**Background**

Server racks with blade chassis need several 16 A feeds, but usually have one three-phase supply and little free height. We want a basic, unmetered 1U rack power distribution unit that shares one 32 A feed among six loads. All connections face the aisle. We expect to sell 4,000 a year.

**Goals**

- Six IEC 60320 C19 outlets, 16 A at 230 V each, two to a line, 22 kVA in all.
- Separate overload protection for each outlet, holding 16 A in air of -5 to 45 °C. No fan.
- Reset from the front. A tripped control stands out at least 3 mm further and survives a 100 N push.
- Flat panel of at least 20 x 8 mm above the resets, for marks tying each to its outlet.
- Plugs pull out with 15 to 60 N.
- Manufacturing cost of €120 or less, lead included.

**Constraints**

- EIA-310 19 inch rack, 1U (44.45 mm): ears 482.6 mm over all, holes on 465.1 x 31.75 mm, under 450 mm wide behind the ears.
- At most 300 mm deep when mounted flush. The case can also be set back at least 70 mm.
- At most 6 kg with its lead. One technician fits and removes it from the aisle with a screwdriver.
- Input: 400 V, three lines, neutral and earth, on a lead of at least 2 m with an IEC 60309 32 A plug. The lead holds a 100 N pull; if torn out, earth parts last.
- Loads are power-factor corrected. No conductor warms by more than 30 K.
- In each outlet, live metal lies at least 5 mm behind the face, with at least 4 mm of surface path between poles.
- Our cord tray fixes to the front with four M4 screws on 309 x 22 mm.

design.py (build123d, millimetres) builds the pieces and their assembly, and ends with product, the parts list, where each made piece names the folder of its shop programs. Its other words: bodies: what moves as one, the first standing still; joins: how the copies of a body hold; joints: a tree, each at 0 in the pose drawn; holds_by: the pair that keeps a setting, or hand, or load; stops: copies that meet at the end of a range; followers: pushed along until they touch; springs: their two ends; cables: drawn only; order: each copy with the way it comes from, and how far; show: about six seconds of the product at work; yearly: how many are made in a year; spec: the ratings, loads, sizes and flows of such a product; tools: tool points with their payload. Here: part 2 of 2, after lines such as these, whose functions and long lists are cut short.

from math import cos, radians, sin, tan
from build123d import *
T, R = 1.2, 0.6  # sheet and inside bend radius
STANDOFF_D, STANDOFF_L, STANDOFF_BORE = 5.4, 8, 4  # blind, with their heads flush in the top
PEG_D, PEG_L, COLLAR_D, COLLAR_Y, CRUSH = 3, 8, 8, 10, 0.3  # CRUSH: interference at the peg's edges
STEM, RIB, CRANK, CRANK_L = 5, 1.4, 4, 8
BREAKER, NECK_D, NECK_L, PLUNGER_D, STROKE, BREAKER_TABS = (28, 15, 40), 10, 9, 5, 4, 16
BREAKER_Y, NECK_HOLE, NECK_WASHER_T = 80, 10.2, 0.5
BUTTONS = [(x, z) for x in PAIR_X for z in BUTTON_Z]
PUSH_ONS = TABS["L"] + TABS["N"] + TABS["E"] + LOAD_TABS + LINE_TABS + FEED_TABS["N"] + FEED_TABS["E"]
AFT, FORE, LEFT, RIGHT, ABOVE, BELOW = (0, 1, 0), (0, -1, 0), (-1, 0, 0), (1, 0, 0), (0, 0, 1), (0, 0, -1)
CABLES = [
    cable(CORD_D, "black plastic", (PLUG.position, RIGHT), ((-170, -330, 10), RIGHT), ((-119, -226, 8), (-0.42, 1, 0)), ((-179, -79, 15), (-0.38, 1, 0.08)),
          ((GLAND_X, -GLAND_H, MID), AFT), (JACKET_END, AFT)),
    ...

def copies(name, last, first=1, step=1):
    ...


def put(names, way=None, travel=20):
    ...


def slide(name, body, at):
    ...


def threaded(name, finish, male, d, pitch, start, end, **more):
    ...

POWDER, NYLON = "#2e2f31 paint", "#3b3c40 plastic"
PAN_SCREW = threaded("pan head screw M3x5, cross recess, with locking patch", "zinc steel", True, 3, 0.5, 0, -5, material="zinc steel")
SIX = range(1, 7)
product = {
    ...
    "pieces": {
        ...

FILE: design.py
        "Earth nut": {"bought": "ISO4032 M5"},
        "Toothed washer": {"bought": "toothed lock washer DIN 6797 A M5", "material": "zinc steel", "finish": "zinc steel"},
        "Lug screw": {"bought": "ISO7045 M5x8"},
        "Rail nut": {"bought": "ISO4032 M5"},
        "Side nut": {"bought": "CLINCH M5"},

        # zinc plated; only the head is powder coated, with the shell
        "Standoff": threaded("blind clinch standoff M3 x 8, wide barrel 5.4, steel", POWDER, False, 3, 0.5, STANDOFF_L, STANDOFF_L - STANDOFF_BORE, material="zinc steel"),
        "Carrier screw": PAN_SCREW,
        "Base screw": threaded("undercut flat head screw M3x4, head 5.6 x 1, with locking patch", "blackened steel", True, 3, 0.5, -1, -4, material="zinc steel"),
        "Bracket screw": threaded("undercut flat head screw M5x8, head 9.4 x 1.8, with locking patch", "blackened steel", True, 5, 0.8, -1.8, -8, material="zinc steel"),
    },
    "bodies": {"case": ["Shell-1"], **{f"plunger {n}": [f"Breaker plunger-{n}"] for n in SIX}, **{f"button {n}": [f"Reset rod-{n}", f"Reset cap-{n}"] for n in SIX}},
    "joins": [
        # clinched: the sheet flows into a groove under the head
        *[[name, "Shell-1", "press"] for name in copies("Side nut", 8) + copies("Standoff", 12) + ["Earth stud-1"]], ["Base stud-1", "Base-1", "press"],
        *[[name, "Shell-1", "weld"] for name in copies("Weld stud", 2) + copies("Rail stud", 3)],  # capacitor discharge
        *[[name, "Shell-1", "glue"] for name in copies("Wire clip", 3)], ["Liner-1", "Base-1", "glue"],  # by their self-adhesive backs
        ["Cord sheath-1", "Gland seal-1", "press"],  # the cap nut closes the seal on it
        *[join for n in SIX for join in (
            [f"Outlet frame-{n}", "Shell-1", "snap"], [f"Outlet cover-{n}", f"Outlet frame-{n}", "weld"],  # ultrasonic, with the horn on the cover
            [f"Reset cap-{n}", f"Reset rod-{n}", "press"])],
        # push-on terminals grip their tabs by spring, and latch in their detents
        *[[terminal, tab, "press"] for terminal, tab in zip(copies("Push-on terminal", len(PUSH_ONS)), [
            *[name for first in (1, 2, 3) for name in copies("Contact", 18, first, 3)], *copies("Breaker", 6) * 2, *["Neutral rail-1"] * 6, *["Earth rail-1"] * 6])],
    ],
    "joints": [joint for n, (x, z) in zip(SIX, BUTTONS) for joint in (
        # the breaker's own latch holds its plunger in, and its own spring throws it out
        slide(f"trip {n}", f"plunger {n}", (x, BREAKER_Y, z + CRANK)) | {"holds_by": [f"Breaker plunger-{n}", f"Breaker-{n}"]},
        slide(f"reset {n}", f"button {n}", (x, 0, z)))],
    "stops": [{"joint": f"trip {n}", "at": end, "between": [f"Breaker plunger-{n}", f"Breaker-{n}"]} for n in SIX for end in (0, STROKE)],
    "followers": [{"joint": f"reset {n}", "between": [f"Reset rod-{n}", f"Breaker plunger-{n}"], "toward": -1} for n in SIX],
    "springs": [{"copy": f"Button spring-{n}", "from": ["case", (x, T, z)], "to": [f"button {n}", (x, COLLAR_Y, z)]} for n, (x, z) in zip(SIX, BUTTONS)],
    "cables": CABLES,
    "order": [  # shell and base are coated once their studs and nuts are in; lugs and terminals come crimped on their wires
        put(["Shell-1"]), put(copies("Weld stud", 2) + copies("Rail stud", 3), BELOW, 45), put(copies("Standoff", 12), ABOVE), put(["Earth stud-1"], LEFT),
        put(copies("Side nut", 4), RIGHT), put(copies("Side nut", 8, 5), LEFT),
        put(["Cable gland-1"], FORE), put(["Gland lock nut-1"], AFT),  # before the cord, so that a socket goes on the lock nut
        *[step for n in SIX for step in (
            {"group": f"outlet {n}", "steps": [put([f"Outlet cover-{n}"]), put(copies("Contact", 3 * n, 3 * n - 2), FORE, 25), put([f"Outlet frame-{n}"], FORE, 35)]},
            put([f"@outlet {n}"], FORE, 45))],
        put(copies("Push-on terminal", 18), AFT),
        put(copies("Button spring", 6), AFT), put(copies("Reset rod", 6), AFT), put(copies("Reset cap", 6), FORE),  # the cap is pressed on against the rod's cup
        *[put(names, BELOW, 45) for names in (["Insulating pad-1"], ["Terminal strip-1", "Terminal tubes-1", "Terminal screws-1"],
                                              copies("Strip washer", 2), copies("Strip nut", 2), copies("Wire clip", 3))],
        *[step for n in (1, 2, 3) for step in (
            {"group": f"phase {n}", "steps": [
                put([f"Carrier-{n}"]), *[put([f"Breaker-{k}", f"Breaker plunger-{k}"], AFT, 70) for k in (2 * n - 1, 2 * n)],
                *[put(copies(name, 2 * n, 2 * n - 1), FORE, 40) for name in ("Breaker washer", "Breaker nut")]]},
            {"put": [f"@phase {n}"], "path": [(0, 12, 0), (0, 0, -45)]})],
        put(copies("Carrier screw", 12), BELOW), put(copies("Push-on terminal", 30, 19), AFT),
        *[{"group": name, "steps": [put([f"{name}-1"]), put([f"Lug screw-{n}"], BELOW), *[put([part], ABOVE) for part in (lug, f"Toothed washer-{n + 5}", f"Rail nut-{n}")],
                                    put(copies("Push-on terminal", 30 + 6 * n, 25 + 6 * n), FORE)]}
          for n, name, lug in ((1, "Neutral rail", "Neutral lug-1"), (2, "Earth rail", "Ring lug-5"))],
        *[put(names, BELOW, 45) for names in (["@Earth rail"], copies("Rail post", 3), ["@Neutral rail"], copies("Post screw", 3))],
        put(["Gland seal-1"], FORE), put(["Cord sheath-1"], FORE, 50), put(["Gland nut-1"], FORE),
        put(["Input plug-1", "Plug pins-1"], ABOVE),  # one lead, fed through cap nut and gland by its free end
        *[put([name], RIGHT) for name in ("Toothed washer-1", "Ring lug-1", "Toothed washer-3", "Earth nut-1", "Ring lug-2", "Ring lug-3", "Toothed washer-4", "Earth nut-2")],
        {"group": "base", "steps": [put(["Base-1"]), put(["Base stud-1"], AFT), put(["Liner-1"], ABOVE),
                                    *[put([name], FORE) for name in ("Toothed washer-2", "Ring lug-4", "Toothed washer-5", "Earth nut-3")]]},
        put(["@base"], AFT, 260), put(copies("Base screw", 10), BELOW),
        put(["Rack bracket-1"], LEFT), put(copies("Bracket screw", 4), LEFT), put(["Rack bracket-2"], RIGHT), put(copies("Bracket screw", 8, 5), RIGHT),
    ],
    "show": [{"move": {f"trip {n}": to for n in (2 * k - 1, 2 * k)}, "seconds": seconds} for to, seconds in ((STROKE, 0.6), (0, 1.4)) for k in (1, 2, 3)],
    "spec": {
        "volts": 400, "watts": 22000, "grams": 5600,  # over three phases: 32 A in a line, and 16 A at 230 V in an outlet
        "mates": [["Rack bracket-1", "rack 19 1U"], ["Outlet frame-1", "C19"], ["Plug pins-1", "IEC 60309 32"]],
        "swap": {"pull": FORE, "grip": "Rack bracket-1", "tools": True},
        "loads": [{"on": "Outlet cover-3", "newtons": 60, "way": AFT}, {"on": "Outlet frame-4", "newtons": 60, "way": FORE},
                  {"on": "Cable gland-1", "newtons": 100, "way": FORE}, {"on": "Reset cap-2", "newtons": 100, "way": AFT}],
        "amps": {"Neutral rail-1": 32, "Earth rail-1": 32, "Contact-1": 16},
        "live": {name: 230 for name in ["Neutral rail-1", "Rail nut-1", "Neutral lug-1", "Toothed washer-6", "Lug screw-1", "Terminal tubes-1", "Terminal screws-1",
                                        *copies("Post screw", 3), *copies("Contact", 18, 1, 3), *copies("Contact", 18, 2, 3)]},
    },
}
